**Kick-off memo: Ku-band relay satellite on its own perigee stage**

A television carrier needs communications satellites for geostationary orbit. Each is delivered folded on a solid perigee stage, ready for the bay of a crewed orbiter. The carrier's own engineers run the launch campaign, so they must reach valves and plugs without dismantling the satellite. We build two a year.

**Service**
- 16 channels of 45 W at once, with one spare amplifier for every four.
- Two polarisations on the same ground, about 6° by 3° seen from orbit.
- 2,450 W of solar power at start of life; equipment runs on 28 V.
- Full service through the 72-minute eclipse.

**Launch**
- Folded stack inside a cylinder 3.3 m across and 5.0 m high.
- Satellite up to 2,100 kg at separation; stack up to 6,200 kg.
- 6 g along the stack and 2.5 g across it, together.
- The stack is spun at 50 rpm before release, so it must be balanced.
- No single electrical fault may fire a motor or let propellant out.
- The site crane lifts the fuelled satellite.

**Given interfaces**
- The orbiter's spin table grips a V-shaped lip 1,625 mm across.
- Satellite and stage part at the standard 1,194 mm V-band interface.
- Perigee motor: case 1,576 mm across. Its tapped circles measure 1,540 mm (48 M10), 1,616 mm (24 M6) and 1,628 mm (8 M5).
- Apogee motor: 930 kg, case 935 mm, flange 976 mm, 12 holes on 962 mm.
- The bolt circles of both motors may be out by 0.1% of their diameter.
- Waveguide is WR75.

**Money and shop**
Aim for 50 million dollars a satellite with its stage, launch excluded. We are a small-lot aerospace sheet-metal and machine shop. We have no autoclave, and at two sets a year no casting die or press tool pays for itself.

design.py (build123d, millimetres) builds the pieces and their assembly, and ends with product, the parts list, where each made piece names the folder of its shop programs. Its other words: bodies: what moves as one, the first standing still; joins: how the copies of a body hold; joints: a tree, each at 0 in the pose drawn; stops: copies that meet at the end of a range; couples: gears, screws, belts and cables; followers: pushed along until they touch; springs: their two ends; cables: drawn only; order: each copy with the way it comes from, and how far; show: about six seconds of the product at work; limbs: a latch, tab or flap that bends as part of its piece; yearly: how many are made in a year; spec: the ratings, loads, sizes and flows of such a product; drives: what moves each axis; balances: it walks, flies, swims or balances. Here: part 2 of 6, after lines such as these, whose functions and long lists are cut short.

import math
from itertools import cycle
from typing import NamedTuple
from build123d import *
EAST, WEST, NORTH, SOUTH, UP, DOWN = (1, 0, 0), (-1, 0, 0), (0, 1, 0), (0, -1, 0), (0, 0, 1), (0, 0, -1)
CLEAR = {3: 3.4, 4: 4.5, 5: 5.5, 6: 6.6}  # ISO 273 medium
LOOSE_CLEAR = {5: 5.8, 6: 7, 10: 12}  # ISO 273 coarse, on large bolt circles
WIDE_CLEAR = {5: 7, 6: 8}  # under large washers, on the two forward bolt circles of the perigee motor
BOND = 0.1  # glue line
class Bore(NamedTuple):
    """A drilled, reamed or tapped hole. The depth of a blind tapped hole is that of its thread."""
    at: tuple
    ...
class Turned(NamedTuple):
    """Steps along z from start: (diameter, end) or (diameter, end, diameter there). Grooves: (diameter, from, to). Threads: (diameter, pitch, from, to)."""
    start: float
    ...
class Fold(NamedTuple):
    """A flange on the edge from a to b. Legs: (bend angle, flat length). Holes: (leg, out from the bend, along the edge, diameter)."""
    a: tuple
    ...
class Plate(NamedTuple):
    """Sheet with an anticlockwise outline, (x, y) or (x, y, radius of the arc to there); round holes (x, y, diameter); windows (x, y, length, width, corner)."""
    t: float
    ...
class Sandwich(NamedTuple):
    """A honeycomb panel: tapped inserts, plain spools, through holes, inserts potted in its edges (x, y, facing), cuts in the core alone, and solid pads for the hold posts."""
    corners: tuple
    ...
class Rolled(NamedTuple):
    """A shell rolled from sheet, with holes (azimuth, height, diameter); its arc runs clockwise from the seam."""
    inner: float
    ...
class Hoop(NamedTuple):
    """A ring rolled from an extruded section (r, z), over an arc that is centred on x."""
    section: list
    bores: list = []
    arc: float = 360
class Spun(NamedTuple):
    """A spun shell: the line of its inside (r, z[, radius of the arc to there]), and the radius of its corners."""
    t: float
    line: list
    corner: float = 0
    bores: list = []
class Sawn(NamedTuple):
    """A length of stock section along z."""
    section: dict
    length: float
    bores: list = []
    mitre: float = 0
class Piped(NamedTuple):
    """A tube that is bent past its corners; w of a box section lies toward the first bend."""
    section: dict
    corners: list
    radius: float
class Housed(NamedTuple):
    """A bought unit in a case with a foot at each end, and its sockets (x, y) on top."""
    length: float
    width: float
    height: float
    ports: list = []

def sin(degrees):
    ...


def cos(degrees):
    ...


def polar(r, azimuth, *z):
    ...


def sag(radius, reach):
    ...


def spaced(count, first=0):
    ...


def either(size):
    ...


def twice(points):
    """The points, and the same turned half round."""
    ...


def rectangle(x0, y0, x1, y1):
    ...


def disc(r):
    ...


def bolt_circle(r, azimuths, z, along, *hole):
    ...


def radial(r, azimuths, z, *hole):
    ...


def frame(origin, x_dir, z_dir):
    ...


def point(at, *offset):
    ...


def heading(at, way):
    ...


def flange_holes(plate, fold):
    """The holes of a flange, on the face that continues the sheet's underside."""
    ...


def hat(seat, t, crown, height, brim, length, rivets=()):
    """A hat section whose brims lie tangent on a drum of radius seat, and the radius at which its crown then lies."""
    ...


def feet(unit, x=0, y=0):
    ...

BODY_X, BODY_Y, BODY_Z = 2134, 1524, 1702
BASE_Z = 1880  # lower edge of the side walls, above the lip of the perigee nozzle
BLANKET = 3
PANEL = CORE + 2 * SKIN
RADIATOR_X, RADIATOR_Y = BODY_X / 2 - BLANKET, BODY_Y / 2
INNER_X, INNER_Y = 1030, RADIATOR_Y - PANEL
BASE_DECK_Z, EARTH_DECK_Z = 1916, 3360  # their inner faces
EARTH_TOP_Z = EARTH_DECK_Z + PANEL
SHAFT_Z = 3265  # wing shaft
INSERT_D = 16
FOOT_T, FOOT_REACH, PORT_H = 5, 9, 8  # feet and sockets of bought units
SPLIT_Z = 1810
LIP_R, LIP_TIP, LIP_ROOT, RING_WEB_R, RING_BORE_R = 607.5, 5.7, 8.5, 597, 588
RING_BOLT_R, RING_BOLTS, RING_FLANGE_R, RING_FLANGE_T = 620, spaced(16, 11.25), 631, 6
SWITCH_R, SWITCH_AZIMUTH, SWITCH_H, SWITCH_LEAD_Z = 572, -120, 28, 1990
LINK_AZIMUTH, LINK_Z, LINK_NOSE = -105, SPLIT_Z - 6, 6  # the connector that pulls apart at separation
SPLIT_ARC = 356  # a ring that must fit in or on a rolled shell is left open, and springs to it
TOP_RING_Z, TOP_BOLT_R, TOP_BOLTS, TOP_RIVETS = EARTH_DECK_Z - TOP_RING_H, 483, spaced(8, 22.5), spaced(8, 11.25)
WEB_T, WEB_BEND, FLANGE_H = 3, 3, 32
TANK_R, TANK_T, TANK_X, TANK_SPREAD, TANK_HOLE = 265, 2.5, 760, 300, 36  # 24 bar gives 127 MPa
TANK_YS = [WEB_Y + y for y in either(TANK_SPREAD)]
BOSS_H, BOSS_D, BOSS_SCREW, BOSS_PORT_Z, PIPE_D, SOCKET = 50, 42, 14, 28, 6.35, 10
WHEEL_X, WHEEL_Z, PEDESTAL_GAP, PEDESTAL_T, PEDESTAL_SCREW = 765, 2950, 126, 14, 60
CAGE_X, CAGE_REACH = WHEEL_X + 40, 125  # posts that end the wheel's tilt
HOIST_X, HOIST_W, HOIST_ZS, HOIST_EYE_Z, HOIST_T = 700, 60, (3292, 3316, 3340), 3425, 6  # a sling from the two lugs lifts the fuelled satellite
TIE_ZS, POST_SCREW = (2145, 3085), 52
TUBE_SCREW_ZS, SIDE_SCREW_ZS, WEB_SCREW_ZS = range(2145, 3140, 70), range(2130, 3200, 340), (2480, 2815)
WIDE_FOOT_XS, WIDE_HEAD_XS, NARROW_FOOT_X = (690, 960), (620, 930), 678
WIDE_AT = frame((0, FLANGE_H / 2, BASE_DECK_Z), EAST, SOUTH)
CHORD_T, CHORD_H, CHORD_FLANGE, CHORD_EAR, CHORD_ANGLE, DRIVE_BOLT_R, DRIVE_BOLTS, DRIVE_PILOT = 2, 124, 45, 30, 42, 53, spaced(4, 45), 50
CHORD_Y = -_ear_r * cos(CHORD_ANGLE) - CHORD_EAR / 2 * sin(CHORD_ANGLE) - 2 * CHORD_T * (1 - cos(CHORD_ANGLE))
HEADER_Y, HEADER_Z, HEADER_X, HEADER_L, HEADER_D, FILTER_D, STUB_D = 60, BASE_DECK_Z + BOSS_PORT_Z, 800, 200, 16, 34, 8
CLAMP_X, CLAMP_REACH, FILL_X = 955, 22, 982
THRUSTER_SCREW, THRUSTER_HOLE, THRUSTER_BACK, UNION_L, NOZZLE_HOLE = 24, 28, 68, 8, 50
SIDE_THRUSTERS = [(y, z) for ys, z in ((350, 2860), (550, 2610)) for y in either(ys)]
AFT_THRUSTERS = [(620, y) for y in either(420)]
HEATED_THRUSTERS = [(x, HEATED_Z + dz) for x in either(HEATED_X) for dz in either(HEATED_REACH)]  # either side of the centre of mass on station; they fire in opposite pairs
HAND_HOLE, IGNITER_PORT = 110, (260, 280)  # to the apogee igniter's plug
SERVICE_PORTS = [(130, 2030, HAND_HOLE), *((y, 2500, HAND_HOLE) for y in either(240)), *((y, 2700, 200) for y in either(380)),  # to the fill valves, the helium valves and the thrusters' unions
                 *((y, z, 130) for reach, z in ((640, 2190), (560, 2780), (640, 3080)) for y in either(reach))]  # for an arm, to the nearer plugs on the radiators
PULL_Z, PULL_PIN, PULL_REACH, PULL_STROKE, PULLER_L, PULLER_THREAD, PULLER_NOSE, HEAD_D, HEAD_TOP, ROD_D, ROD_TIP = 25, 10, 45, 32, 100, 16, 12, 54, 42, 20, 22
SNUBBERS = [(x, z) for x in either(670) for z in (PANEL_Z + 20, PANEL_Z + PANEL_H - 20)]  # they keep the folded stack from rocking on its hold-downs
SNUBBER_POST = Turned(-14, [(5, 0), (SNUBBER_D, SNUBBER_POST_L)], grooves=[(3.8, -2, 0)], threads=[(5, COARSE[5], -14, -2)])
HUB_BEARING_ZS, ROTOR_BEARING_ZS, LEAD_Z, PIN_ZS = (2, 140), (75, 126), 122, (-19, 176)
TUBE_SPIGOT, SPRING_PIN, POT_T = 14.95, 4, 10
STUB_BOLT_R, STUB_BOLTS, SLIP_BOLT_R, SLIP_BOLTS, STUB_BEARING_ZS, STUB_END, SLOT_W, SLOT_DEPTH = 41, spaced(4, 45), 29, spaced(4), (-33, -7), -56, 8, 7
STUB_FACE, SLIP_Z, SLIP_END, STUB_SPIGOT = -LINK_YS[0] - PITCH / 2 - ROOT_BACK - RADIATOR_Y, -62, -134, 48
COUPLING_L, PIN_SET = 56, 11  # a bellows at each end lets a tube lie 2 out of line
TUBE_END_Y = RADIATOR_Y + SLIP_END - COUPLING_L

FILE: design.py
SOUTH_TUBE, NORTH_TUBE = (
    Sawn({"type": "tube", "d": 19, "wall": 2.5}, length, [*(Bore((0, 0, z), way, 15, 2 * PIN_SET + 3, "ream", True) for z, way in ((0, UP), (length, DOWN))),
                                                          *(Bore((0, 9.5, z), SOUTH, SPRING_PIN, 19) for z in (PIN_SET, length - PIN_SET))])
    for length in (TUBE_END_Y + CHORD_Y + CHORD_T + PIN_ZS[0] + PIN_SET - COUPLING_L, TUBE_END_Y - CHORD_Y - CHORD_T - PIN_ZS[1] + PIN_SET - COUPLING_L))

# ---------------------------------------------------------------- pivoted momentum wheel: 0.062 kg m2, 39 N m s at 6000 rpm
WHEEL_R, WHEEL_PLATE, LID_BOLT_R, LID_BOLTS, SEAL_R, SEAL_CORD, SEAL_GROOVE = 146, 8, 140, spaced(8, 22.5), 131.5, 2, (2.7, 1.5)
WHEEL_FLOOR, WHEEL_BEARING_ZS, WHEEL_STATOR_H, HUB_BOLT_R, HUB_BOLTS, SADDLE_SCREW, FEEDTHROUGH_R, WEB_Z = 24, (26, 56), 16, 30, spaced(4), 25, 75, 62
WHEEL_BASE = Turned(0, [(2 * WHEEL_R, WHEEL_PLATE), (96, 42)], [(0, WHEEL_FLOOR), (76, WHEEL_BEARING_ZS[0]), (86, 42)], bores=[
    Bore((0, 0, WHEEL_FLOOR), DOWN, 8, 15, "tap", True), *bolt_circle(LID_BOLT_R, LID_BOLTS, WHEEL_PLATE, DOWN, 4, WHEEL_PLATE, "tap"),
    Bore((0, -FEEDTHROUGH_R, WHEEL_PLATE), DOWN, 12, WHEEL_PLATE, "tap"), *bolt_circle(SADDLE_SCREW, (0, 180), 0, UP, 5, 11, "tap", True)])
SPINDLE = Turned(11, [(8, WHEEL_FLOOR), (22, WHEEL_BEARING_ZS[0]), (17, 76)], grooves=[(6, 21, WHEEL_FLOOR), (15.4, 65, 68)], threads=[(8, 1.25, 11, 21), (17, 1, 68, 76)], edge=0.6)
WHEEL_SPACER = Turned(36, [(22, WHEEL_BEARING_ZS[1])], [(17.1, WHEEL_BEARING_ZS[1])], edge=0.3)  # faced to suit, for the preload
WHEEL_HUB = Turned(WHEEL_BEARING_ZS[0], [(48, 42), (52, 56), (72, WEB_Z), (47.96, 66)], [(35, 36), (31, WHEEL_BEARING_ZS[1]), (35, 66)], bores=bolt_circle(HUB_BOLT_R, HUB_BOLTS, WEB_Z, DOWN, 4, 6, "tap"))
TRIM_R, TRIM_TAPS = 111, spaced(8, 22.5)  # the rotor is balanced to G1 on its own bearings, by set screws in the rim
FLYWHEEL = Turned(22, [(240, 66)], [(204, WEB_Z), (48, 66)], bores=bolt_circle(HUB_BOLT_R, HUB_BOLTS, 66, DOWN, CLEAR[4], 4) + bolt_circle(TRIM_R, TRIM_TAPS, 66, DOWN, 5, 10, "tap", True))
LID_T, LID_DEPTH, LID_CROWN = 1.5, 96, 22  # the crown bears the air while the case is pumped out
WHEEL_LID = Spun(LID_T, [(0, 0), (30, 0), (123, LID_CROWN), (123, LID_DEPTH), (WHEEL_R, LID_DEPTH)], 5, bolt_circle(LID_BOLT_R, LID_BOLTS, LID_DEPTH, DOWN, CLEAR[4], LID_T))
FEEDTHROUGH_L = 16
PIVOT_H, SADDLE_W, SADDLE_UNDER, SADDLE_OVER, TRUNNION, PIVOT_RANGE, ACTUATOR_SCREW, ACTUATOR_L, CROSS_PIN_X = 30, 30, 12, 30, 10, 2, 30, 62, 50
SHIM_T, LOCK_Y, LOCK_ARM = 1, 45, 30  # a pin puller in the inner pedestal locks the saddle for launch: 780 N at 6 g
SADDLE_L = PEDESTAL_GAP - 2 * SHIM_T
PEDESTAL_OUTLINE = [(-70, -PIVOT_H), (70, -PIVOT_H), (70, 6), (56, 20), (-56, 20), (-70, 6)]
PEDESTAL_BORES = [Bore((0, 0, PEDESTAL_T), DOWN, 18, PEDESTAL_T, "ream"), Bore((0, 0, PEDESTAL_T), DOWN, 22, 6, "counterbore"), Bore((LOCK_Y, 0, PEDESTAL_T), DOWN, PULLER_THREAD, PEDESTAL_T, "tap"),
                  *(Bore((x, 0, PEDESTAL_T), DOWN, 4, PEDESTAL_T, "tap") for x in either(ACTUATOR_SCREW)),
                  *(Bore((x, -PIVOT_H, PEDESTAL_T / 2), NORTH, 5, 16, "tap", True) for x in either(PEDESTAL_SCREW))]
_arm = LOCK_ARM - SADDLE_L / 2
SADDLE_OUTLINE = [*rectangle(-SADDLE_L / 2, -SADDLE_W / 2, SADDLE_L / 2, SADDLE_W / 2)[:3], (_arm + 10, SADDLE_W / 2), (_arm, SADDLE_W / 2 + 10, -10), (_arm, LOCK_Y + 13), (-SADDLE_L / 2, LOCK_Y + 13)]
SADDLE_BORES = [*(Bore((x, 0, SADDLE_OVER), DOWN, CLEAR[5], SADDLE_UNDER + SADDLE_OVER) for x in either(SADDLE_SCREW)),
                *(Bore((s * SADDLE_L / 2, 0, 0), (-s, 0, 0), d, 23, "ream", True) for s, d in ((1, TRUNNION), (-1, TRUNNION - 0.04))), Bore((CROSS_PIN_X, SADDLE_W / 2, 0), SOUTH, SPRING_PIN, SADDLE_W),
                Bore((-SADDLE_L / 2, LOCK_Y, 0), EAST, PULL_PIN + 0.1, LOCK_ARM, "ream")]
CAGE_D = 14
CAGE_H = round(PIVOT_H + SADDLE_OVER / cos(PIVOT_RANGE) - (CAGE_REACH + CAGE_D / 2 - 0.5) * math.tan(math.radians(PIVOT_RANGE)), 1)
CAGE_POST = Turned(0, [(CAGE_D, CAGE_H)], bores=[Bore((0, 0, 0), UP, 5, 12, "tap", True)])
PIVOT_AT = WIDE_AT * Pos(WHEEL_X, WHEEL_Z - BASE_DECK_Z, WEB_T + PIVOT_H)

# ---------------------------------------------------------------- equipment on each radiator, at (x, z)
AMPLIFIER = Housed(360, 125, 75, [(-150, 30), (-100, 30), (140, 30)])  # output, input, supply
AMPLIFIER_X, AMPLIFIER_ZS, HEAT_PIPE_DROP, HEAT_PIPE_W, HEAT_PIPE_L = 745, [2640 + 140 * k for k in range(5)], 45, 12, 1900
OUTPUT_MUX, OUTPUT_MUX_AT = Housed(380, 280, 85, [(x, -80 + 40 * k) for x in either(160) for k in range(5)]), (290, 2970)
INPUT_MUX = Housed(380, 150, 80, [*((x, -56 + 28 * k) for x in either(160) for k in range(5)), *((x, 50) for x in either(40))])
RECEIVER = Housed(260, 100, 60, [(-40, 0), (40, 0), (105, 0)])
REGULATOR = Housed(380, 250, 90, [*((150, -100 + 32 * k) for k in range(6)), (150, 105), (60, 105), (-150, 105), (-150, -100), (60, -100), (-60, 105), (-60, -100), (-150, 0)])
PROCESSOR = Housed(260, 170, 85, [(-90, 50), (-30, 50), (30, 50), (90, 50)])
COMMAND_UNIT = Housed(240, 160, 80, [(-70, 45), (70, 45)])
UNITS = {"Output multiplexer": (OUTPUT_MUX, [OUTPUT_MUX_AT]), "Input multiplexer": (INPUT_MUX, [(-290, 2830)]), "Receiver": (RECEIVER, [(-290, 2990), (-290, 3120)]),
         "Power regulator": (REGULATOR, [(290, 2490)]), "Attitude processor": (PROCESSOR, [(760, 2100)]), "Command unit": (COMMAND_UNIT, [(-760, 2100)])}
BATTERIES, CELL_D, CELL_L, CELL_PITCH, POST_X, BATTERY_T = [(-290, 2170), (290, 2170), (-290, 2490)], 89, 200, 96, 16, 4  # 50 Ah nickel-hydrogen cells
BATTERY_CELLS = [(way * CELL_PITCH * (k - (count - 1) / 2), row * CELL_PITCH * sin(60), way) for row, count, way in ((-1, 4, 1), (0, 3, -1), (1, 4, 1)) for k in range(count)]
BATTERY_SCREWS = [(x, y) for x in either(200) for y in either(132)]
BATTERY_PLATE = Plate(BATTERY_T, rectangle(-212, -144, 212, 144), [(x, y, CLEAR[5]) for x, y in BATTERY_SCREWS])
CELL_SLEEVE = Sawn({"type": "tube", "d": 93, "wall": 1.9}, 150)
CASE_L, CASE_W, CASE_H, CASE_END, CASE_WALL, CASE_FLOOR, CASE_CORNER, PAD, PAD_H, NOTCH_Z = 190, 130, 28, 8, 3, 3, 6, 16, 10, 11
CASE, BOX_X, BOX_Z = Housed(CASE_L, CASE_W, CASE_H), 760, 2360
BOARD_L, BOARD_W, BOARD_T, BOARD_CORNER = 170, 120, 1.6, 6
SOCKET_XS, SOCKET_W, SOCKET_H, SOCKET_OUT, SOCKET_BACK, JACK_X, LOCK_BACK = either(35), 54, 12.5, 6, 15, 23.55, 11.32  # DB-25, with its flange flush with the case
BOARD_SCREWS = [(x, y) for x in either(78) for y in either(53)]
BOARD_LOCKS = [(x + reach, LOCK_BACK - CASE_W / 2) for x in SOCKET_XS for reach in either(JACK_X)]
LID_SCREWS = [(x, y) for x in either((CASE_L - CASE_END) / 2) for y in either(55)]
CASE_BORES = [*(Bore((x, y, FOOT_T), DOWN, CLEAR[5], FOOT_T) for x, y in feet(CASE)), *(Bore((x, y, PAD_H), DOWN, 3, PAD_H, "tap") for x, y in BOARD_SCREWS),
              *(Bore((x, y, CASE_H), DOWN, 3, 8, "tap", True) for x, y in LID_SCREWS)]
CASE_POCKETS = [(CASE_L - 2 * (CASE_END + x), CASE_W - 2 * (CASE_WALL + y), floor) for x, y, floor in ((0, 0, PAD_H), (PAD, 0, CASE_FLOOR), (0, PAD, CASE_FLOOR))]  # a pad stays in each corner
CASE_LID = Plate(3, rectangle(-CASE_L / 2, -CASE_W / 2, CASE_L / 2, CASE_W / 2), [(x, y, CLEAR[3]) for x, y in LID_SCREWS])
MIRROR_XS, MIRROR_ZS, MIRROR_T = (70, 960), (1935, 3340), 0.3
HEATER_L, HEATER_W = 300, 24
PANEL_HEATERS = [(290, 2330), (-290, 2330), (-745, 2520), (-745, 3300), (745, 3300), (745, 2520), (290, 2760)]  # two for the batteries; the others make up for amplifiers that are off

# ---------------------------------------------------------------- antennas
DISH_Y, DISH_Z, DISH_TILT, DISH_R, DISH_RIM_R, DISH_DEPTH, DISH_T, DISH_VENT = -382, 3700, 25, 625, 662, 80, 1.5, 20
DISH_AT = Pos(0, DISH_Y, DISH_Z) * Rot(-DISH_TILT, 0, 0)  # on the face of the rear shell's rim
SPHERE_R = (DISH_R**2 + DISH_DEPTH**2) / (2 * DISH_DEPTH)
REAR_SHELL = Spun(DISH_T, [(DISH_VENT / 2, sag(SPHERE_R, DISH_VENT / 2)), (DISH_R, DISH_DEPTH, SPHERE_R), (DISH_RIM_R, DISH_DEPTH)], 4)
BAND_TOP_R, BAND_H, BAND_FOOT_R = 738, 128, 652
RIM_BAND = Hoop([(BAND_FOOT_R, 0), (DISH_RIM_R, 0), (BAND_TOP_R, BAND_H), (BAND_TOP_R - 18, BAND_H), (BAND_TOP_R - 18, BAND_H - 2), (BAND_TOP_R - 3.7, BAND_H - 2), (DISH_RIM_R - 1.1, 2), (BAND_FOOT_R, 2)])
SUNSHIELD = Plate(2, disc(BAND_TOP_R), [(*polar(690, a), DISH_VENT) for a in spaced(12)])  # the air leaves by these holes and by those of the rim rib
# The front shell's grid reflects the west horn's polarisation and passes the east horn's to the rear shell. It leans toward its horn, so that both beams cover one ground
SHELL_GAP, FRONT_R, FRONT_T, FRONT_DEPTH, FRONT_LEAN, FRONT_NOD, GRID_T, RIB_X, RIB_REACH, RIB_T = 60, 2300, 3, 95, 3.3, 1, 0.1, 250, 480, 2
FRONT_AT = Pos(0, 0, SHELL_GAP - DISH_DEPTH) * Rot(-FRONT_NOD, -FRONT_LEAN, 0)
FRONT_CENTRE = Vector(point(FRONT_AT, 0, 0, FRONT_R))
RIM_RIB = Rolled(632, RIB_T, BAND_H, [(a, 12, 14) for a in spaced(12, 15)])
_slant = math.sqrt(FRONT_R**2 - RIM_RIB.inner**2 - FRONT_CENTRE.X**2 - FRONT_CENTRE.Y**2)
RIM_RIB_TOP = Plane((0, 0, FRONT_CENTRE.Z - _slant), z_dir=(FRONT_CENTRE.X, FRONT_CENTRE.Y, _slant))


def shell_rib(x):
    """A rib of laminate, which the waves pass, between the two shells."""
    low, high = math.sqrt(SPHERE_R**2 - (abs(x) + RIB_T / 2) ** 2), math.sqrt(FRONT_R**2 - (abs(x - FRONT_CENTRE.X) - RIB_T / 2) ** 2)
    under, over = SPHERE_R - DISH_DEPTH - math.sqrt(low**2 - RIB_REACH**2), lambda y: FRONT_CENTRE.Z - math.sqrt(high**2 - (y - FRONT_CENTRE.Y) ** 2)
    return Plate(RIB_T, [(-RIB_REACH, under), (RIB_REACH, under, low), (RIB_REACH, over(RIB_REACH)), (-RIB_REACH, over(-RIB_REACH), -high)])


SHELL_RIB, LOW_RIB = shell_rib(RIB_X), shell_rib(-RIB_X)
STAND_T, STAND_DEPTH, STAND_LEG, STAND_FOOT, LAP = 3, 80, 80, 30, 3.3  # the crossed ribs and their posts
BACK_R = SPHERE_R + DISH_T


def stand(x0, x1, centre, angle, lap):
    """A rib under the dish, from x0 to x1, with a post and a foot at each end; centre is that of the dish's sphere."""
    under = lambda x, r: (x, centre[1] - math.sqrt(r**2 - (x - centre[0]) ** 2))
    top = [under(x1, BACK_R), *lap[0], (*under(x0, BACK_R), -BACK_R)]
    arch = [under(x0 + STAND_LEG, BACK_R + STAND_DEPTH), *lap[1], (*under(x1 - STAND_LEG, BACK_R + STAND_DEPTH), BACK_R + STAND_DEPTH)]
    soles = [((x, 0), (x + STAND_LEG, 0)) for x in (x0, x1 - STAND_LEG)]
    return Plate(STAND_T, [*soles[0], *arch, *soles[1], *top], radius=STAND_T, folds=[Fold(a, b, [(angle, STAND_FOOT)], [(0, STAND_FOOT - 11, STAND_LEG / 2, CLEAR[5])]) for a, b in soles])


def cross_lap(at, mouth, way):
    """The slot where the ribs cross, cut from the arc of radius mouth to half the rib's depth."""
    edge, floor = -math.sqrt(mouth**2 - (LAP / 2) ** 2), -BACK_R - STAND_DEPTH / 2
    corners = [point(at, x, y, 0)[:2] for x, y in ((way * LAP / 2, edge), (way * LAP / 2, floor), (-way * LAP / 2, floor), (-way * LAP / 2, edge))]
    return [(*corners[0], -way * mouth), *corners[1:]]


_, _cy, _cz = point(DISH_AT, 0, 0, SPHERE_R - DISH_DEPTH)
_long_centre = (_cy, _cz - EARTH_TOP_Z - 2 * STAND_T)
LONG_STAND = stand(-660, -20, _long_centre, 90, (cross_lap(Pos(*_long_centre) * Rot(0, 0, -DISH_TILT), BACK_R, 1), []))
LONG_STAND_AT = frame((-STAND_T / 2, 0, EARTH_TOP_Z + 2 * STAND_T), NORTH, EAST)
_cross_centre = (0, (_cz - EARTH_TOP_Z - 2 * STAND_T * (1 - sin(DISH_TILT)) - STAND_T / 2 * sin(DISH_TILT)) / cos(DISH_TILT))
CROSS_STAND = stand(-420, 420, _cross_centre, 90 - DISH_TILT, ([], cross_lap(Pos(*_cross_centre), BACK_R + STAND_DEPTH, -1)))
CROSS_STAND_AT = DISH_AT * frame((0, STAND_T / 2, SPHERE_R - DISH_DEPTH - _cross_centre[1]), EAST, SOUTH)
STAND_SCREWS = [at * hole * Pos(0, 0, STAND_T) for plate, at in ((LONG_STAND, LONG_STAND_AT), (CROSS_STAND, CROSS_STAND_AT)) for fold in plate.folds for hole in flange_holes(plate, fold)]

MAST_Y, MAST_BASE_T, FEED_TILT, HORN_X, HORN_NECK, HORN_NECK_L, HORN_SCREW, FEED_T = 450, 6, 45, 56, 50, 25, 34, 3  # both beams look 6 degrees north and 2.5 west
MAST = Sawn({"type": "box", "w": 60, "h": 100, "wall": 2, "r": 4}, 970)
MAST_SCREWS = [(x, y) for x in either(18) for y in either(72)]
MAST_BASE = Plate(MAST_BASE_T, rectangle(-34, -85, 34, 85), [(0, 0, 20), *((x, y, CLEAR[5]) for x, y in MAST_SCREWS)])
FEED_PLATE = Plate(FEED_T, [(-24, -100), (24, -100), (112, -10), (112, 0), (-112, 0), (-112, -10)], radius=FEED_T, folds=[
    Fold((112, 0), (-112, 0), [(FEED_TILT, 135)], [(0, 75 + v, 112 + x, d) for x in either(HORN_X) for v, d in ((0, HORN_NECK + 0.3), *((s, CLEAR[5]) for s in either(HORN_SCREW)))])])
FEED_AT = frame((0, MAST_Y - MAST.section["h"] / 2, EARTH_TOP_Z + MAST_BASE_T + MAST.length), EAST, SOUTH)
HORNS = [FEED_AT * hole * Pos(0, 0, FEED_T) * Rot(0, 0, -90) for hole in flange_holes(FEED_PLATE, FEED_PLATE.folds[0])[::3]]
GUIDE_A, GUIDE_B, GUIDE_WALL, GUIDE_CORNER, GUIDE_BEND, GUIDE_LEAD, GUIDE_FLANGE, GUIDE_FLANGE_T = 22, 12.5, 1.5, 0.5, 60, 40, 38, 5  # WR75 inside
GUIDE_SCREWS = [(13.2, 14.2), (-13.2, -14.2)]  # UBR120 flange
GUIDE_TUBE = {"type": "box", "w": GUIDE_B, "h": GUIDE_A, "wall": GUIDE_WALL, "r": GUIDE_CORNER}
CROSSED_TUBE, TWIST_L = {**GUIDE_TUBE, "w": GUIDE_A, "h": GUIDE_B}, 60  # a twist turns the west guide, and its horn's polarisation, by 90 degrees
TWIST_PORT = Pos(0, 0, TWIST_L) * Rot(0, 0, 90)
HORN = Turned(-HORN_NECK_L, [(HORN_NECK, 0), (84, 22), (70, 95)], [(20, 10), (20, 95, 64)], bores=[
    *(Bore((0, y, 0), UP, 5, 14, "tap", True) for y in either(HORN_SCREW)), *(Bore((*at, -HORN_NECK_L), UP, 4, 9, "tap", True) for x, y in GUIDE_SCREWS for at in ((x, y), (-y, x)))])


def guide_taps(port):
    return [Bore(point(port, x, y, 0), heading(port, DOWN), 4, 9, "tap", True) for x, y in GUIDE_SCREWS]


TRUNK_X, TRUNK_Y, TRUNK_H, TRUNK_HOLE, GUIDE_CLIP_D = 450, -700, 30, 60, 36  # the guide from a multiplexer rises through the earth deck and runs over it to a diplexer
DIPLEXER = Housed(150, 40, 70, [(55, 0)])
DIPLEXER_PORTS = [Pos(0, 0, DIPLEXER.height) * Rot(0, 0, -90), frame((0, -DIPLEXER.width / 2, TRUNK_H), EAST, SOUTH)]  # to the horn, and from the multiplexer
MUX_PORT = frame((OUTPUT_MUX_AT[0] - TRUNK_X, OUTPUT_MUX.width / 2, TRUNK_Y + INNER_Y), WEST, NORTH)
_, _gy, _gz = point(HORNS[0], 0, 0, -HORN_NECK_L - GUIDE_LEAD)
GUIDE_TURN, GUIDE_Z = 90 + FEED_TILT, EARTH_TOP_Z + DIPLEXER.height
GUIDE_Y, GUIDE_RISE = _gy + GUIDE_BEND * (1 - cos(GUIDE_TURN)), _gz - GUIDE_BEND * sin(GUIDE_TURN) - GUIDE_Z
SOUTH_TRUNK, NORTH_TRUNK = (
    Piped(GUIDE_TUBE, [(TRUNK_X, TRUNK_Y, OUTPUT_MUX_AT[1] + OUTPUT_MUX.width / 2), (TRUNK_X, TRUNK_Y, EARTH_TOP_Z + TRUNK_H), (TRUNK_X, y, EARTH_TOP_Z + TRUNK_H),
                       (HORN_X + DIPLEXER.width / 2, y, EARTH_TOP_Z + TRUNK_H)], GUIDE_BEND) for y in (GUIDE_Y, -GUIDE_Y))
GUIDE_CLIPS = [[(TRUNK_X, -320, 90), (TRUNK_X, 60, 90), (TRUNK_X, 390, 90)], [(-340, GUIDE_Y, 0)]]  # x, y and the way that the guide runs, south and north
OMNI_Y, OMNI_Z, OMNI_TIP_X, OMNI_TIP_L, OMNI_D, OMNI_BRACKET_XS, OMNI_FOOT_Z, OMNI_T = -860, 3730, -1165, 160, 28, (-780, 520), 3500, 4
OMNI_ROD = Sawn({"type": "tube", "d": OMNI_D, "wall": 1}, 1565)
_ox, _oy = -OMNI_Y - RADIATOR_Y, OMNI_Z - OMNI_FOOT_Z
OMNI_BRACKET = Plate(OMNI_T, [(2 * OMNI_T, 0), (24, 0), (_ox + 24, _oy), (_ox - 24, _oy, 24.01), (2 * OMNI_T, 95), (2 * OMNI_T, 78)], [(_ox, _oy, OMNI_D + 2 * BOND)], radius=OMNI_T,
                     folds=[Fold((2 * OMNI_T, 78), (2 * OMNI_T, 0), [(90, 26)], [(0, 15, u, CLEAR[5]) for u in (16, 62)])])
OMNI_BRACKETS = [frame((x, -RADIATOR_Y, OMNI_FOOT_Z), SOUTH, WEST) for x in OMNI_BRACKET_XS]
OMNI_SCREWS = [at * hole * Pos(0, 0, OMNI_T) for at in OMNI_BRACKETS for hole in flange_holes(OMNI_BRACKET, OMNI_BRACKET.folds[0])]

# ---------------------------------------------------------------- earth deck equipment at (x, y), each twice
EARTH_SENSOR, SUN_SENSOR, GYRO, TORQUER = Housed(130, 110, 100, [(50, -40)]), Housed(60, 50, 35, [(18, -14)]), Housed(160, 120, 90, [(-50, -35)]), Housed(680, 30, 30, [(300, 0)])
ON_DECK = {"Earth sensor": (EARTH_SENSOR, (860, -400)), "Sun sensor": (SUN_SENSOR, (-870, -480))}
SENSOR_POST_L = 180  # two posts lift each sun sensor over the walls round the deck
SENSOR_POST = SNUBBER_POST._replace(outside=[SNUBBER_POST.outside[0], (INSERT_D, SENSOR_POST_L)], bores=[Bore((0, 0, SENSOR_POST_L), DOWN, 5, 14, "tap", True)])
DECK_LIFTS = {"Earth sensor": 0, "Sun sensor": SENSOR_POST_L}
UNDER_DECK = {"Gyro package": (GYRO, (800, -220)), "Magnetic torquer": (TORQUER, (-560, -530))}
RF_HOLE, SENSOR_HOLE, DECK_HOLE = (480, 617), (900, 600), 40
WEIGHT_Y, WEIGHT_SCREW, WEIGHT_T, WEIGHT_L = 690, 100, 20, 320  # sawn to length on the balancing table
HIGH_WEIGHTS, LOW_WEIGHT_AT = 3, (190, -WEIGHT_Y)  # a stack on the earth deck and one weight on the base deck offset the reflector in the spin, in two planes
SPIN_WEIGHT = Sawn({"type": "rect", "w": 60, "h": WEIGHT_T}, WEIGHT_L, [Bore((0, WEIGHT_T / 2, WEIGHT_L / 2 + x), SOUTH, CLEAR[5], WEIGHT_T) for x in either(WEIGHT_SCREW)])
TRIM_L, TRIM_T, TRIM_SCREW = 120, 6, 45
TRIM_WEIGHTS = [(y, z) for y in either(660) for z in (2000, 3280)]  # on both side panels, so in two planes; each is cut to suit on the balancing table
TRIM_WEIGHT = Sawn({"type": "rect", "w": 50, "h": TRIM_T}, TRIM_L, [Bore((0, TRIM_T / 2, TRIM_L / 2 + z), SOUTH, CLEAR[5], TRIM_T) for z in either(TRIM_SCREW)])

# ---------------------------------------------------------------- honeycomb panels
DECK_EDGE_XS, DECK_EDGE_YS = (-800, -300, 300, 800), (-500, 0, 500)
DECK_ROWS = (BASE_DECK_Z - PANEL / 2, EARTH_DECK_Z + PANEL / 2)
DECK_CORNERS = (-INNER_X, -INNER_Y, INNER_X, INNER_Y)
DECK_EDGES = [(x, s * INNER_Y, s * 90) for s in (1, -1) for x in DECK_EDGE_XS] + [(s * INNER_X, y, 90 - s * 90) for s in (1, -1) for y in DECK_EDGE_YS]
TANK_FEET = twice([(TANK_X + x, y) for y in TANK_YS for x in either(BOSS_SCREW)])
BASE_DECK = Sandwich(DECK_CORNERS, edges=DECK_EDGES, spools=TANK_FEET, holes=[(0, 0, 1210), *twice([(x, y, THRUSTER_HOLE) for x, y in AFT_THRUSTERS])], inserts=[
    *(polar(RING_BOLT_R, a) for a in RING_BOLTS), *((LOW_WEIGHT_AT[0] + x, LOW_WEIGHT_AT[1]) for x in either(WEIGHT_SCREW)),
    *twice([*((x, 0) for x in WIDE_FOOT_XS), (0, NARROW_FOOT_X), (CLAMP_X, HEADER_Y + CLAMP_REACH), *((x + dx, y) for x, y in AFT_THRUSTERS for dx in either(THRUSTER_SCREW))])])
DIPLEXER_FEET = [(x, GUIDE_Y + reach) for x in either(HORN_X) for reach, _ in feet(DIPLEXER)]
EARTH_DECK = Sandwich(DECK_CORNERS, edges=DECK_EDGES, spools=[*(polar(TOP_BOLT_R, a) for a in TOP_BOLTS), *twice([(x, 0) for x in WIDE_HEAD_XS])],
                      holes=[(*IGNITER_PORT, HAND_HOLE), *twice([(*RF_HOLE, DECK_HOLE), *((x, SENSOR_HOLE[1], DECK_HOLE) for x in either(SENSOR_HOLE[0])),
                                                                  (TRUNK_X, TRUNK_Y, TRUNK_HOLE), (HOIST_X, (FLANGE_H + HOIST_T) / 2, HOIST_W + 6)])], inserts=[
    *(tuple(at.position)[:2] for at in STAND_SCREWS), *((x, MAST_Y + y) for x, y in MAST_SCREWS), *DIPLEXER_FEET, *((x, WEIGHT_Y) for x in either(WEIGHT_SCREW)),
    *twice([foot for unit, at in (ON_DECK | UNDER_DECK).values() for foot in feet(unit, *at)])])


def lifted(points):
    """Places given by their height z, as heights on a side wall."""
    return [(x, z - BASE_Z, *rest) for x, z, *rest in points]


SIDE_H = EARTH_TOP_Z + PANEL / 2 - BASE_Z
SIDE_PANEL = Sandwich((-INNER_Y, 0, INNER_Y, SIDE_H), edges=lifted([(s * INNER_Y, z, 90 - s * 90) for s in (1, -1) for z in SIDE_SCREW_ZS]),
                      spools=lifted([*((y, z) for y in DECK_EDGE_YS for z in DECK_ROWS), *((0, z) for z in SIDE_SCREW_ZS)]),
                      inserts=lifted([*((y + dy, z) for y, z in SIDE_THRUSTERS for dy in either(THRUSTER_SCREW)), *((y, z + dz) for y, z in TRIM_WEIGHTS for dz in either(TRIM_SCREW))]),
                      holes=lifted([*((y, z, THRUSTER_HOLE) for y, z in SIDE_THRUSTERS), *SERVICE_PORTS]))
SIDE_AT = frame((INNER_X + PANEL, 0, BASE_Z), NORTH, EAST)
RADIATOR_SCREWS = lifted([*((x, z) for x in DECK_EDGE_XS for z in DECK_ROWS), *((0, z) for z in WEB_SCREW_ZS), *((x, z) for x in either(INNER_X + PANEL / 2) for z in SIDE_SCREW_ZS)])
RADIATOR = Sandwich(
    (-RADIATOR_X, 0, RADIATOR_X, BODY_Z), spools=RADIATOR_SCREWS, pads=lifted([(0, z) for z in TIE_ZS]),
    holes=lifted([(0, SHAFT_Z, STUB_SPIGOT + 0.4)]),
    cuts=lifted([(0, z - HEAT_PIPE_DROP, HEAT_PIPE_L + 2, HEAT_PIPE_W + 2 * BOND) for z in AMPLIFIER_ZS]),
    inserts=lifted([*(foot for x in either(AMPLIFIER_X) for z in AMPLIFIER_ZS for foot in feet(AMPLIFIER, x, z)),
                    *(foot for unit, places in UNITS.values() for at in places for foot in feet(unit, *at)),
                    *(foot for x in either(BOX_X) for foot in feet(CASE, x, BOX_Z)),
                    *((x + dx, z + dz) for x, z in BATTERIES for dx, dz in BATTERY_SCREWS), *SNUBBERS,
                    *((STUB_BOLT_R * cos(a), SHAFT_Z + STUB_BOLT_R * sin(a)) for a in STUB_BOLTS)]))
SOUTH_RADIATOR = RADIATOR._replace(inserts=RADIATOR.inserts + lifted([(at.position.X, at.position.Z) for at in OMNI_SCREWS]))
NORTH_RADIATOR = RADIATOR._replace(inserts=RADIATOR.inserts + lifted([(x, z + dz) for x, z in HEATED_THRUSTERS for dz in either(THRUSTER_SCREW)]),
                                   holes=RADIATOR.holes + lifted([(x, z, THRUSTER_HOLE) for x, z in HEATED_THRUSTERS]))
RADIATOR_AT = frame((0, -RADIATOR_Y, BASE_Z), EAST, SOUTH)

# ---------------------------------------------------------------- blankets
SIDE_BLANKET_H, VALANCE_DIP, BLANKET_HEM = EARTH_TOP_Z - BASE_Z, 135, 32
BILLOWS = [  # how far the gold blanket stands off its hem, row by row from the bottom
    (14, 6, 20, 9, 24, 12, 5, 18, 8),
    (9, 26, 15, 34, 19, 30, 24, 11, 20),
    (24, 14, 38, 22, 44, 16, 36, 27, 10),
    (12, 20, 30, 42, 25, 39, 21, 18, 26),
    (27, 16, 12, 24, 43, 28, 14, 33, 38),
    (10, 35, 18, 37, 20, 41, 17, 25, 30),
    (22, 12, 32, 15, 36, 18, 31, 14, 21),
    (7, 19, 9, 25, 11, 22, 8, 17, 6)]
VALANCE = Plate(BLANKET, [(-RADIATOR_Y, SIDE_BLANKET_H), (RADIATOR_Y, SIDE_BLANKET_H), (RADIATOR_Y, BODY_Z), (-RADIATOR_Y, BODY_Z, -(RADIATOR_Y**2 + VALANCE_DIP**2) / (2 * VALANCE_DIP))])
BLANKET_BORES = [Bore((y, h, 50), DOWN, NOZZLE_HOLE, 50) for y, h in lifted(SIDE_THRUSTERS)]
DISH_CREASES = [  # how far a quarter of the gold blanket stands off the back of the dish, outward from the stands
    (2, 6, 3, 9, 4, 7, 2, 2),
    (5, 24, 10, 28, 9, 20, 3, 2),
    (3, 8, 30, 12, 26, 8, 3, 2),
    (8, 27, 11, 25, 7, 12, 2, 2),
    (3, 10, 24, 6, 14, 3, 2, 2),
    (7, 21, 7, 13, 3, 2, 2, 2),
    (2, 3, 3, 2, 2, 2, 2, 2),
    (2, 2, 2, 2, 2, 2, 2, 2)]
CREASE_START, CREASE_PITCH = 8, 95
AFT_HOLE_R, SEAM_R, SEAM_W, SEAM_L, SEAM_T = 645, 780, 30, 500, 2  # taped seams run from the aft thrusters out to the corners
SEAM_TAPE = Plate(SEAM_T, rectangle(0, -SEAM_W / 2, SEAM_L, SEAM_W / 2))
FLAP_L, FLAP_DROP, FLAP_TAPER = 245, 16, 92  # the flap shades the north wing from the apogee motor's plume
AFT_BLANKET = Plate(BLANKET, rectangle(-BODY_X / 2, -RADIATOR_Y, BODY_X / 2, RADIATOR_Y), [(0, 0, 2 * AFT_HOLE_R), *twice([(x, y, NOZZLE_HOLE) for x, y in AFT_THRUSTERS])], radius=10,
                    folds=[Fold((BODY_X / 2, RADIATOR_Y), (-BODY_X / 2, RADIATOR_Y), [(-FLAP_DROP, FLAP_L)], taper=FLAP_TAPER)])
TOP_BLANKET = Plate(BLANKET, rectangle(*DECK_CORNERS), [*((x, y, 14) for x, y in EARTH_DECK.spools), *EARTH_DECK.holes, *((x, y, GUIDE_CLIP_D + 4) for clips in GUIDE_CLIPS for x, y, _ in clips)], [
    *((at.position.X, at.position.Y, *size, 5) for at, size in zip(STAND_SCREWS, [(64, 90)] * 2 + [(90, 64)] * 2)), (0, MAST_Y + 30, 2 * HORN_X + 50, 246, 5), (0, WEIGHT_Y, WEIGHT_L + 6, 66, 5),
    *((x, y, unit.length + 4 * FOOT_REACH + 6, unit.width + 6, 5) for unit, at in ON_DECK.values() for x, y in twice([at]))])

# ---------------------------------------------------------------- perigee stage
CASE_R, AFT_SKIRT_Z, GIRTH_Z, MOTOR_TOP_Z, DOME_DEPTH, BARREL_ZS, THROAT_Z = 788, 716, 1387, 1465, 400, (860, 1270), 440  # STAR 63D
NOZZLE_R, NOZZLE_BAND, NOZZLE_NECK_R, NOZZLE_THREAD, NOZZLE_ENGAGE = 270, 45, 138, 240, 50
COVER_R = CASE_R + BOND
MOTOR_FLANGE_R, ADAPTER_BOLT_R, ADAPTER_BOLTS, GIRTH_BOLT_R, GIRTH_BOLTS, SKIRT_BOLT_R, SKIRT_BOLTS = 832, 808, spaced(24, 7.5), 814, spaced(8, 12), 770, spaced(48)
GIRTH_R, GIRTH_T, GIRTH_H = 905, 2, 83

GIRTH_SHELF = Plate(GIRTH_T, disc(GIRTH_R), [(0, 0, 2 * CASE_R + 2), *((*polar(GIRTH_BOLT_R, a), WIDE_CLEAR[5]) for a in GIRTH_BOLTS)])
GIRTH_BAND = Rolled(GIRTH_R - 2 * GIRTH_T, GIRTH_T, GIRTH_H, seam=-141)
SPLICE_AZIMUTHS = spaced(2)
GIRTH_SPLICE = Rolled(GIRTH_R - GIRTH_T + BOND, GIRTH_T, GIRTH_H - 8, seam=2, arc=4)
HOOP_Z, HOOP_H, HOOP_R, SKIRT_RING_H, SKIRT_RING_BORE, SKIRT_RING_R, SKIRT_RING_T, SKIRT_FLANGE_T = 868, 52, 816, 59, CASE_R + 2, 802, 16, 22
UPPER_HOOP = Hoop([(COVER_R, 0), (HOOP_R, 0), (HOOP_R, 10), (COVER_R + 6, 10), (COVER_R + 6, HOOP_H - 22), (HOOP_R, HOOP_H - 22), (HOOP_R, HOOP_H), (COVER_R, HOOP_H)], arc=SPLIT_ARC)
HOOP_STRAP, HOOP_STRAP_Z = Rolled(HOOP_R + BOND, 2, 20, seam=-86, arc=39), HOOP_Z + HOOP_H - 21
MOTOR_TAPS = [*bolt_circle(ADAPTER_BOLT_R, ADAPTER_BOLTS, MOTOR_TOP_Z, DOWN, 6, 14, "tap"), *bolt_circle(GIRTH_BOLT_R, GIRTH_BOLTS, GIRTH_Z, UP, 5, 12, "tap"),
              *bolt_circle(SKIRT_BOLT_R, SKIRT_BOLTS, AFT_SKIRT_Z, UP, 10, SKIRT_FLANGE_T, "tap")]  # all in the rings of its skirts
DRUM_BLANKET = Rolled(COVER_R, BLANKET, GIRTH_Z - GIRTH_T - HOOP_Z - HOOP_H, seam=40)
WAIST_BLANKET = Rolled(COVER_R, BLANKET, HOOP_Z - AFT_SKIRT_Z - SKIRT_RING_H, seam=40)
LUG_AZIMUTHS, LUG_Z, LUG_H, LUG_W, LUG_SCREW, LUG_BASE, LUG_EYE, LUG_R, LUG_FILLET = spaced(4, -125), 728, 44, 124, 45, 14, 42, 18, 8  # eyes for stays
UMBILICAL_AZIMUTH, UMBILICAL_Z, UMBILICAL_L = 165, 733, 60
_heel = -sag(SKIRT_RING_R, LUG_W / 2)
LUG_OUTLINE = [(_heel, -LUG_W / 2), (LUG_BASE, -LUG_W / 2), (LUG_BASE, -LUG_R - LUG_FILLET), (LUG_BASE + LUG_FILLET, -LUG_R, -LUG_FILLET), (LUG_EYE, -LUG_R), (LUG_EYE + LUG_R, 0, LUG_R),
               (LUG_EYE, LUG_R, LUG_R), (LUG_BASE + LUG_FILLET, LUG_R), (LUG_BASE, LUG_R + LUG_FILLET, -LUG_FILLET), (LUG_BASE, LUG_W / 2), (_heel, LUG_W / 2), (_heel, -LUG_W / 2, -SKIRT_RING_R)]
LUG_BORES = [Bore((LUG_EYE, 0, LUG_H), DOWN, 16, LUG_H), *(Bore((LUG_BASE, y, LUG_H / 2), WEST, CLEAR[6], LUG_BASE + 2) for y in either(LUG_SCREW))]
LUGS = [Rot(0, 0, a) * Pos(SKIRT_RING_R, 0, LUG_Z - LUG_H / 2) for a in LUG_AZIMUTHS]
# The spin table's V-band grips the lip of the skirt ring, and four pins in its face turn the stack. The limit loads give 125 N/mm there, and 13 kN a screw
TABLE_Z, TABLE_BORE_R, TABLE_LIP_R, SHIELD_SCREWS = -40, 785, SKIRT_RING_R + LIP_R - RING_WEB_R, spaced(12, 3.75)
SKIRT_RING = Hoop(
    [(752, -SKIRT_RING_T), (TABLE_BORE_R, -SKIRT_RING_T), (TABLE_BORE_R, TABLE_Z), (TABLE_LIP_R, TABLE_Z), (TABLE_LIP_R, TABLE_Z + LIP_TIP), (SKIRT_RING_R, TABLE_Z + LIP_ROOT),
     (SKIRT_RING_R, SKIRT_RING_H - 10), (SKIRT_RING_R + 6, SKIRT_RING_H - 10), (SKIRT_RING_R + 6, SKIRT_RING_H), (SKIRT_RING_BORE, SKIRT_RING_H), (SKIRT_RING_BORE, 0), (752, 0)],
    bolt_circle(SKIRT_BOLT_R, SKIRT_BOLTS, -SKIRT_RING_T, UP, LOOSE_CLEAR[10], SKIRT_RING_T) + bolt_circle(SKIRT_BOLT_R, SHIELD_SCREWS, -SKIRT_RING_T, UP, 5, SKIRT_RING_T, "tap")
    + bolt_circle((TABLE_BORE_R + SKIRT_RING_R) / 2, spaced(4, 10), TABLE_Z, UP, 10, 14, "ream", True) + radial(SKIRT_RING_R, [UMBILICAL_AZIMUTH], UMBILICAL_Z - AFT_SKIRT_Z, 24, 12, "tap")
    + [Bore(point(Pos(0, 0, -AFT_SKIRT_Z) * at, 0, y, LUG_H / 2), heading(at, WEST), 6, 14, "tap") for at in LUGS for y in either(LUG_SCREW)])
SHIELD_Z, SHIELD_T, SHIELD_BALL_R, SHIELD_HOLE, SHIELD_R = 412, 1, 1400, 300, 716
SHIELD_TOP, SHIELD_STEP = AFT_SKIRT_Z - SKIRT_RING_T - SHIELD_Z, sag(SHIELD_BALL_R, SHIELD_R)
AFT_SHIELD = Spun(SHIELD_T, [(SHIELD_HOLE / 2, sag(SHIELD_BALL_R, SHIELD_HOLE / 2)), (SHIELD_R, SHIELD_STEP, SHIELD_BALL_R), (734, SHIELD_STEP), (752, SHIELD_TOP), (TABLE_BORE_R - 2, SHIELD_TOP)], 4,
                  bolt_circle(SKIRT_BOLT_R, SKIRT_BOLTS, SHIELD_TOP, DOWN, 18, SHIELD_T) + bolt_circle(SKIRT_BOLT_R, SHIELD_SCREWS, SHIELD_TOP, DOWN, LOOSE_CLEAR[5], SHIELD_T))
RACEWAY_AZIMUTH, RACEWAY_Z = -139, 965
RACEWAY, RACEWAY_R = hat(COVER_R + BLANKET, 1, 56, 26, 18, 370)
STAGE_RING_H, STAGE_RING_T, PUSHER_R, PUSHERS, PUSHER_D, ADAPTER_HOLE_R = 40, 10, 566, spaced(4, 30), 24, 545
ADAPTER_T, ADAPTER_RS = 3, (593, 792)
ADAPTER_Z = SPLIT_Z - STAGE_RING_H - ADAPTER_T  # inside of its top flange
ADAPTER_DEPTH = ADAPTER_Z - MOTOR_TOP_Z  # the underside of its flange is left unpainted and sprayed with rough alumina, to grip the motor if the 6 g pulls
ADAPTER_AT = Pos(0, 0, ADAPTER_Z) * Rot(180, 0, 0)
ADAPTER_SLOPE = math.degrees(math.atan2(ADAPTER_DEPTH, ADAPTER_RS[1] - ADAPTER_RS[0]))
FOOT_RING_T = 12  # backs the adapter's flange right up to its knuckle
FOOT_RING = Hoop(rectangle(ADAPTER_RS[1] + 6, 0, MOTOR_FLANGE_R, FOOT_RING_T), bolt_circle(ADAPTER_BOLT_R, ADAPTER_BOLTS, FOOT_RING_T, DOWN, WIDE_CLEAR[6], FOOT_RING_T))
SPIGOT_R, SPIGOT_BORE_R, SPIGOT_H = RING_BORE_R - 0.4, RING_BORE_R - 4, 4
STAGE_RING = Hoop([(ADAPTER_HOLE_R, -STAGE_RING_H), (RING_WEB_R, -STAGE_RING_H), (RING_WEB_R, -LIP_ROOT), (LIP_R, -LIP_TIP), (LIP_R, 0), (SPIGOT_R, 0), (SPIGOT_R, SPIGOT_H - 1), (SPIGOT_R - 1, SPIGOT_H),
                   (SPIGOT_BORE_R, SPIGOT_H), (SPIGOT_BORE_R, STAGE_RING_T - STAGE_RING_H), (ADAPTER_HOLE_R, STAGE_RING_T - STAGE_RING_H)],
                  bolt_circle(PUSHER_R, PUSHERS, -STAGE_RING_H, UP, PUSHER_D + 0.1, STAGE_RING_T) + bolt_circle(SWITCH_R, [LINK_AZIMUTH], -STAGE_RING_H, UP, 12, STAGE_RING_T, "tap"))


def on_adapter(azimuth, down):
    """A place on the outside of the adapter's cone: x runs down the slope, z stands out."""
    return Rot(0, 0, azimuth) * Pos(ADAPTER_RS[0], 0, ADAPTER_Z) * Rot(0, ADAPTER_SLOPE, 0) * Pos(down, 0, ADAPTER_T)


SEQUENCER, STAGE_BATTERY, SAFE_ARM = Housed(130, 150, 80, [(-40, y) for y in (-45, 45, 0)]), Housed(90, 80, 55, [(-25, 0)]), Housed(120, 70, 95, [(x, 0) for x in either(35)])
STAGE_UNITS = {"Stage sequencer": (SEQUENCER, (-166, -72), 115), "Stage battery": (STAGE_BATTERY, (-143, 37), 135), "Safe and arm unit": (SAFE_ARM, (-109,), 110)}
STAGE_WEIGHTS, STAGE_WEIGHT_AZIMUTH, STAGE_WEIGHT_DOWN = 2, 61, 180  # spin weights opposite the units
WEIGHT_SADDLES = [on_adapter(STAGE_WEIGHT_AZIMUTH, STAGE_WEIGHT_DOWN + x) for x in either(WEIGHT_SCREW)]
UNIT_SADDLE_W, UNIT_SADDLE_L, UNIT_SADDLE_T, UNIT_SADDLE_R = 60, 16, 4, 850  # under each foot of a unit, hollowed to the cone
_hollow = -sag(UNIT_SADDLE_R, UNIT_SADDLE_W / 2)
UNIT_SADDLE_OUTLINE = [(-UNIT_SADDLE_W / 2, _hollow), (UNIT_SADDLE_W / 2, _hollow, -UNIT_SADDLE_R), (UNIT_SADDLE_W / 2, UNIT_SADDLE_T), (-UNIT_SADDLE_W / 2, UNIT_SADDLE_T)]
UNIT_SADDLE_BORES = [Bore((0, UNIT_SADDLE_T, UNIT_SADDLE_L / 2), SOUTH, CLEAR[5], UNIT_SADDLE_T)]

# The clamp band: two spring straps carry short V-shoes, which are dry-filmed (friction 0.1, against the 0.27 at which their flanks would lock).
# The bolts draw it to 26 kN, 1.25 times what the limit loads ask. When either bolt parts, the straps spring open and six springs draw them to the catchers
SHOE_IN, SHOE_OUT, SHOE_HALF, GROOVE_R, BAND_PLAY, SHOE_PITCH, SHOE_REACH, END_SHOE_REACH = 599.5, 621, 18, 609.5, 0.05, 15, 6.5, 10
SHOE_AZIMUTHS, END_SHOE_AZIMUTH, LUG_SCREWS = [SHOE_PITCH * k for k in range(-4, 5)], 5 * SHOE_PITCH, [(a, z) for a in (-5, -2.5) for z in either(11)]
groove_half = lambda r: LIP_TIP + (LIP_R - r) * (LIP_ROOT - LIP_TIP) / (LIP_R - RING_WEB_R) + BAND_PLAY
SHOE_SECTION = [(SHOE_IN, -SHOE_HALF), (SHOE_OUT, -SHOE_HALF), (SHOE_OUT, SHOE_HALF), (SHOE_IN, SHOE_HALF),
                (SHOE_IN, groove_half(SHOE_IN)), (GROOVE_R, groove_half(GROOVE_R)), (GROOVE_R, -groove_half(GROOVE_R)), (SHOE_IN, -groove_half(SHOE_IN))]
BAND_SHOE = Hoop(SHOE_SECTION, radial(SHOE_OUT, [0], 0, 5, SHOE_OUT - GROOVE_R, "tap"), 2 * SHOE_REACH)
END_SHOE_SHIFT = (END_SHOE_REACH - SHOE_REACH) / 2
END_SHOE = Hoop(SHOE_SECTION, [bore for a, z in LUG_SCREWS for bore in radial(SHOE_OUT, [a - END_SHOE_SHIFT], z, 6, 12, "tap", True)], SHOE_REACH + END_SHOE_REACH)
BAND_T, BAND_HALF, BAND_REACH, BAND_TRAVEL, BAND_SPREAD, BAND_FREE = 1.5, 24, END_SHOE_AZIMUTH + SHOE_REACH, 45, 1.5, 80  # free, a strap lies 80 degrees more open
BAND_OUT = SHOE_OUT + BAND_T
HALF_BAND = Rolled(SHOE_OUT, BAND_T, 2 * BAND_HALF, [*((a, BAND_HALF, CLEAR[5]) for a in SHOE_AZIMUTHS), *((s * (END_SHOE_AZIMUTH + a), BAND_HALF + z, 6.2) for s in (1, -1) for a, z in LUG_SCREWS)],
                   BAND_REACH, 2 * BAND_REACH)
BAND_AT = Pos(0, 0, SPLIT_Z) * Rot(0, 0, -90)
BAND_BOLT_R, BAND_LUG_XS, BAND_LUG_OUT, BAND_LUG_TAIL, BAND_LUG_FILLET, BUFFER_T = 631, (92, 132), 644, 8, 5, 5
_tail_r, _tail_end = BAND_OUT + BAND_LUG_TAIL, END_SHOE_AZIMUTH - SHOE_REACH - 1
_fillet = Vector(BAND_LUG_XS[1] + BAND_LUG_FILLET, math.sqrt((_tail_r + BAND_LUG_FILLET) ** 2 - (BAND_LUG_XS[1] + BAND_LUG_FILLET) ** 2))
BAND_LUG_OUTLINE = [(BAND_LUG_XS[0], BAND_OUT - sag(BAND_OUT, BAND_LUG_XS[0])), (*polar(BAND_OUT, _tail_end), -BAND_OUT), polar(_tail_r, _tail_end), (*tuple(_fillet.normalized() * _tail_r)[:2], _tail_r),
                    (BAND_LUG_XS[1], _fillet.Y, -BAND_LUG_FILLET), (BAND_LUG_XS[1], BAND_LUG_OUT), (BAND_LUG_XS[0], BAND_LUG_OUT)]
BAND_LUG_BORES = [Bore((BAND_LUG_XS[0], BAND_BOLT_R, SHOE_HALF), EAST, 10.2, BAND_LUG_XS[1] - BAND_LUG_XS[0]),
                  *(bore for a, z in LUG_SCREWS for bore in radial(_tail_r, [END_SHOE_AZIMUTH + a], SHOE_HALF + z, 6.2, BAND_LUG_TAIL))]
CATCHER_SPRING, ANCHOR_COLLAR = (2, 16, 25, 76, 126), 5  # wire, outside, coils, free, fitted: it pulls with 120 N, and with 12 N or more at the catcher
CATCHER_AZIMUTHS, CATCHER_W, CATCHER_T, CATCHER_FOOT, CATCHER_SCREWS, CATCHER_SOLE, CATCHER_FILLET = (-45, 0, 45), 30, 12, 8, (34, 68), 80, 6
CATCHER_R, CATCHER_REACH = BAND_OUT + BAND_TRAVEL, CATCHER_SPRING[4] + 2 * ANCHOR_COLLAR - BAND_TRAVEL
CATCHER_DOWN = (CATCHER_R - ADAPTER_RS[0] - ADAPTER_T * sin(ADAPTER_SLOPE)) / cos(ADAPTER_SLOPE)
CATCHER_Z = on_adapter(0, CATCHER_DOWN).position.Z
_toe, _knee = polar(CATCHER_SOLE, -ADAPTER_SLOPE), (CATCHER_FOOT - CATCHER_T * sin(ADAPTER_SLOPE)) / cos(ADAPTER_SLOPE)
_round, _eye = CATCHER_FILLET * math.tan(math.radians(90 - ADAPTER_SLOPE) / 2), SPLIT_Z - CATCHER_Z
_top = _eye - 13  # the spring passes over the post, and the strap's lower edge meets it
CATCHER_OUTLINE = [(0, 0), _toe, (_toe[0] + CATCHER_FOOT * sin(ADAPTER_SLOPE), _toe[1] + CATCHER_FOOT * cos(ADAPTER_SLOPE)),
                   (CATCHER_T + _round * cos(ADAPTER_SLOPE), _knee - _round * sin(ADAPTER_SLOPE)), (CATCHER_T, _knee + _round, -CATCHER_FILLET),
                   (CATCHER_T, _top - CATCHER_T - CATCHER_FILLET), (CATCHER_T + CATCHER_FILLET, _top - CATCHER_T, -CATCHER_FILLET), (CATCHER_REACH + CATCHER_T, _top - CATCHER_T),
                   (CATCHER_REACH + CATCHER_T, _eye + 9), (CATCHER_REACH, _eye + 9), (CATCHER_REACH, _top + CATCHER_FILLET), (CATCHER_REACH - CATCHER_FILLET, _top, -CATCHER_FILLET), (0, _top)]
CATCHER_BORES = [Bore((CATCHER_REACH + CATCHER_T, _eye, CATCHER_W / 2), WEST, 5, CATCHER_T, "tap"),
                 *(Bore(point(Rot(0, 0, -ADAPTER_SLOPE), s, CATCHER_FOOT, CATCHER_W / 2), heading(Rot(0, 0, -ADAPTER_SLOPE), SOUTH), CLEAR[5], CATCHER_FOOT) for s in CATCHER_SCREWS)]
ADAPTER_NUTS = [*(on_adapter(a, x) for unit, azimuths, down in STAGE_UNITS.values() for a in azimuths for x, _ in feet(unit, down)),
                *(on_adapter(middle + a, CATCHER_DOWN + s) for middle in either(90) for a in CATCHER_AZIMUTHS for s in CATCHER_SCREWS), *WEIGHT_SADDLES]
IGNITER_LEAD = on_adapter(-120, 60)
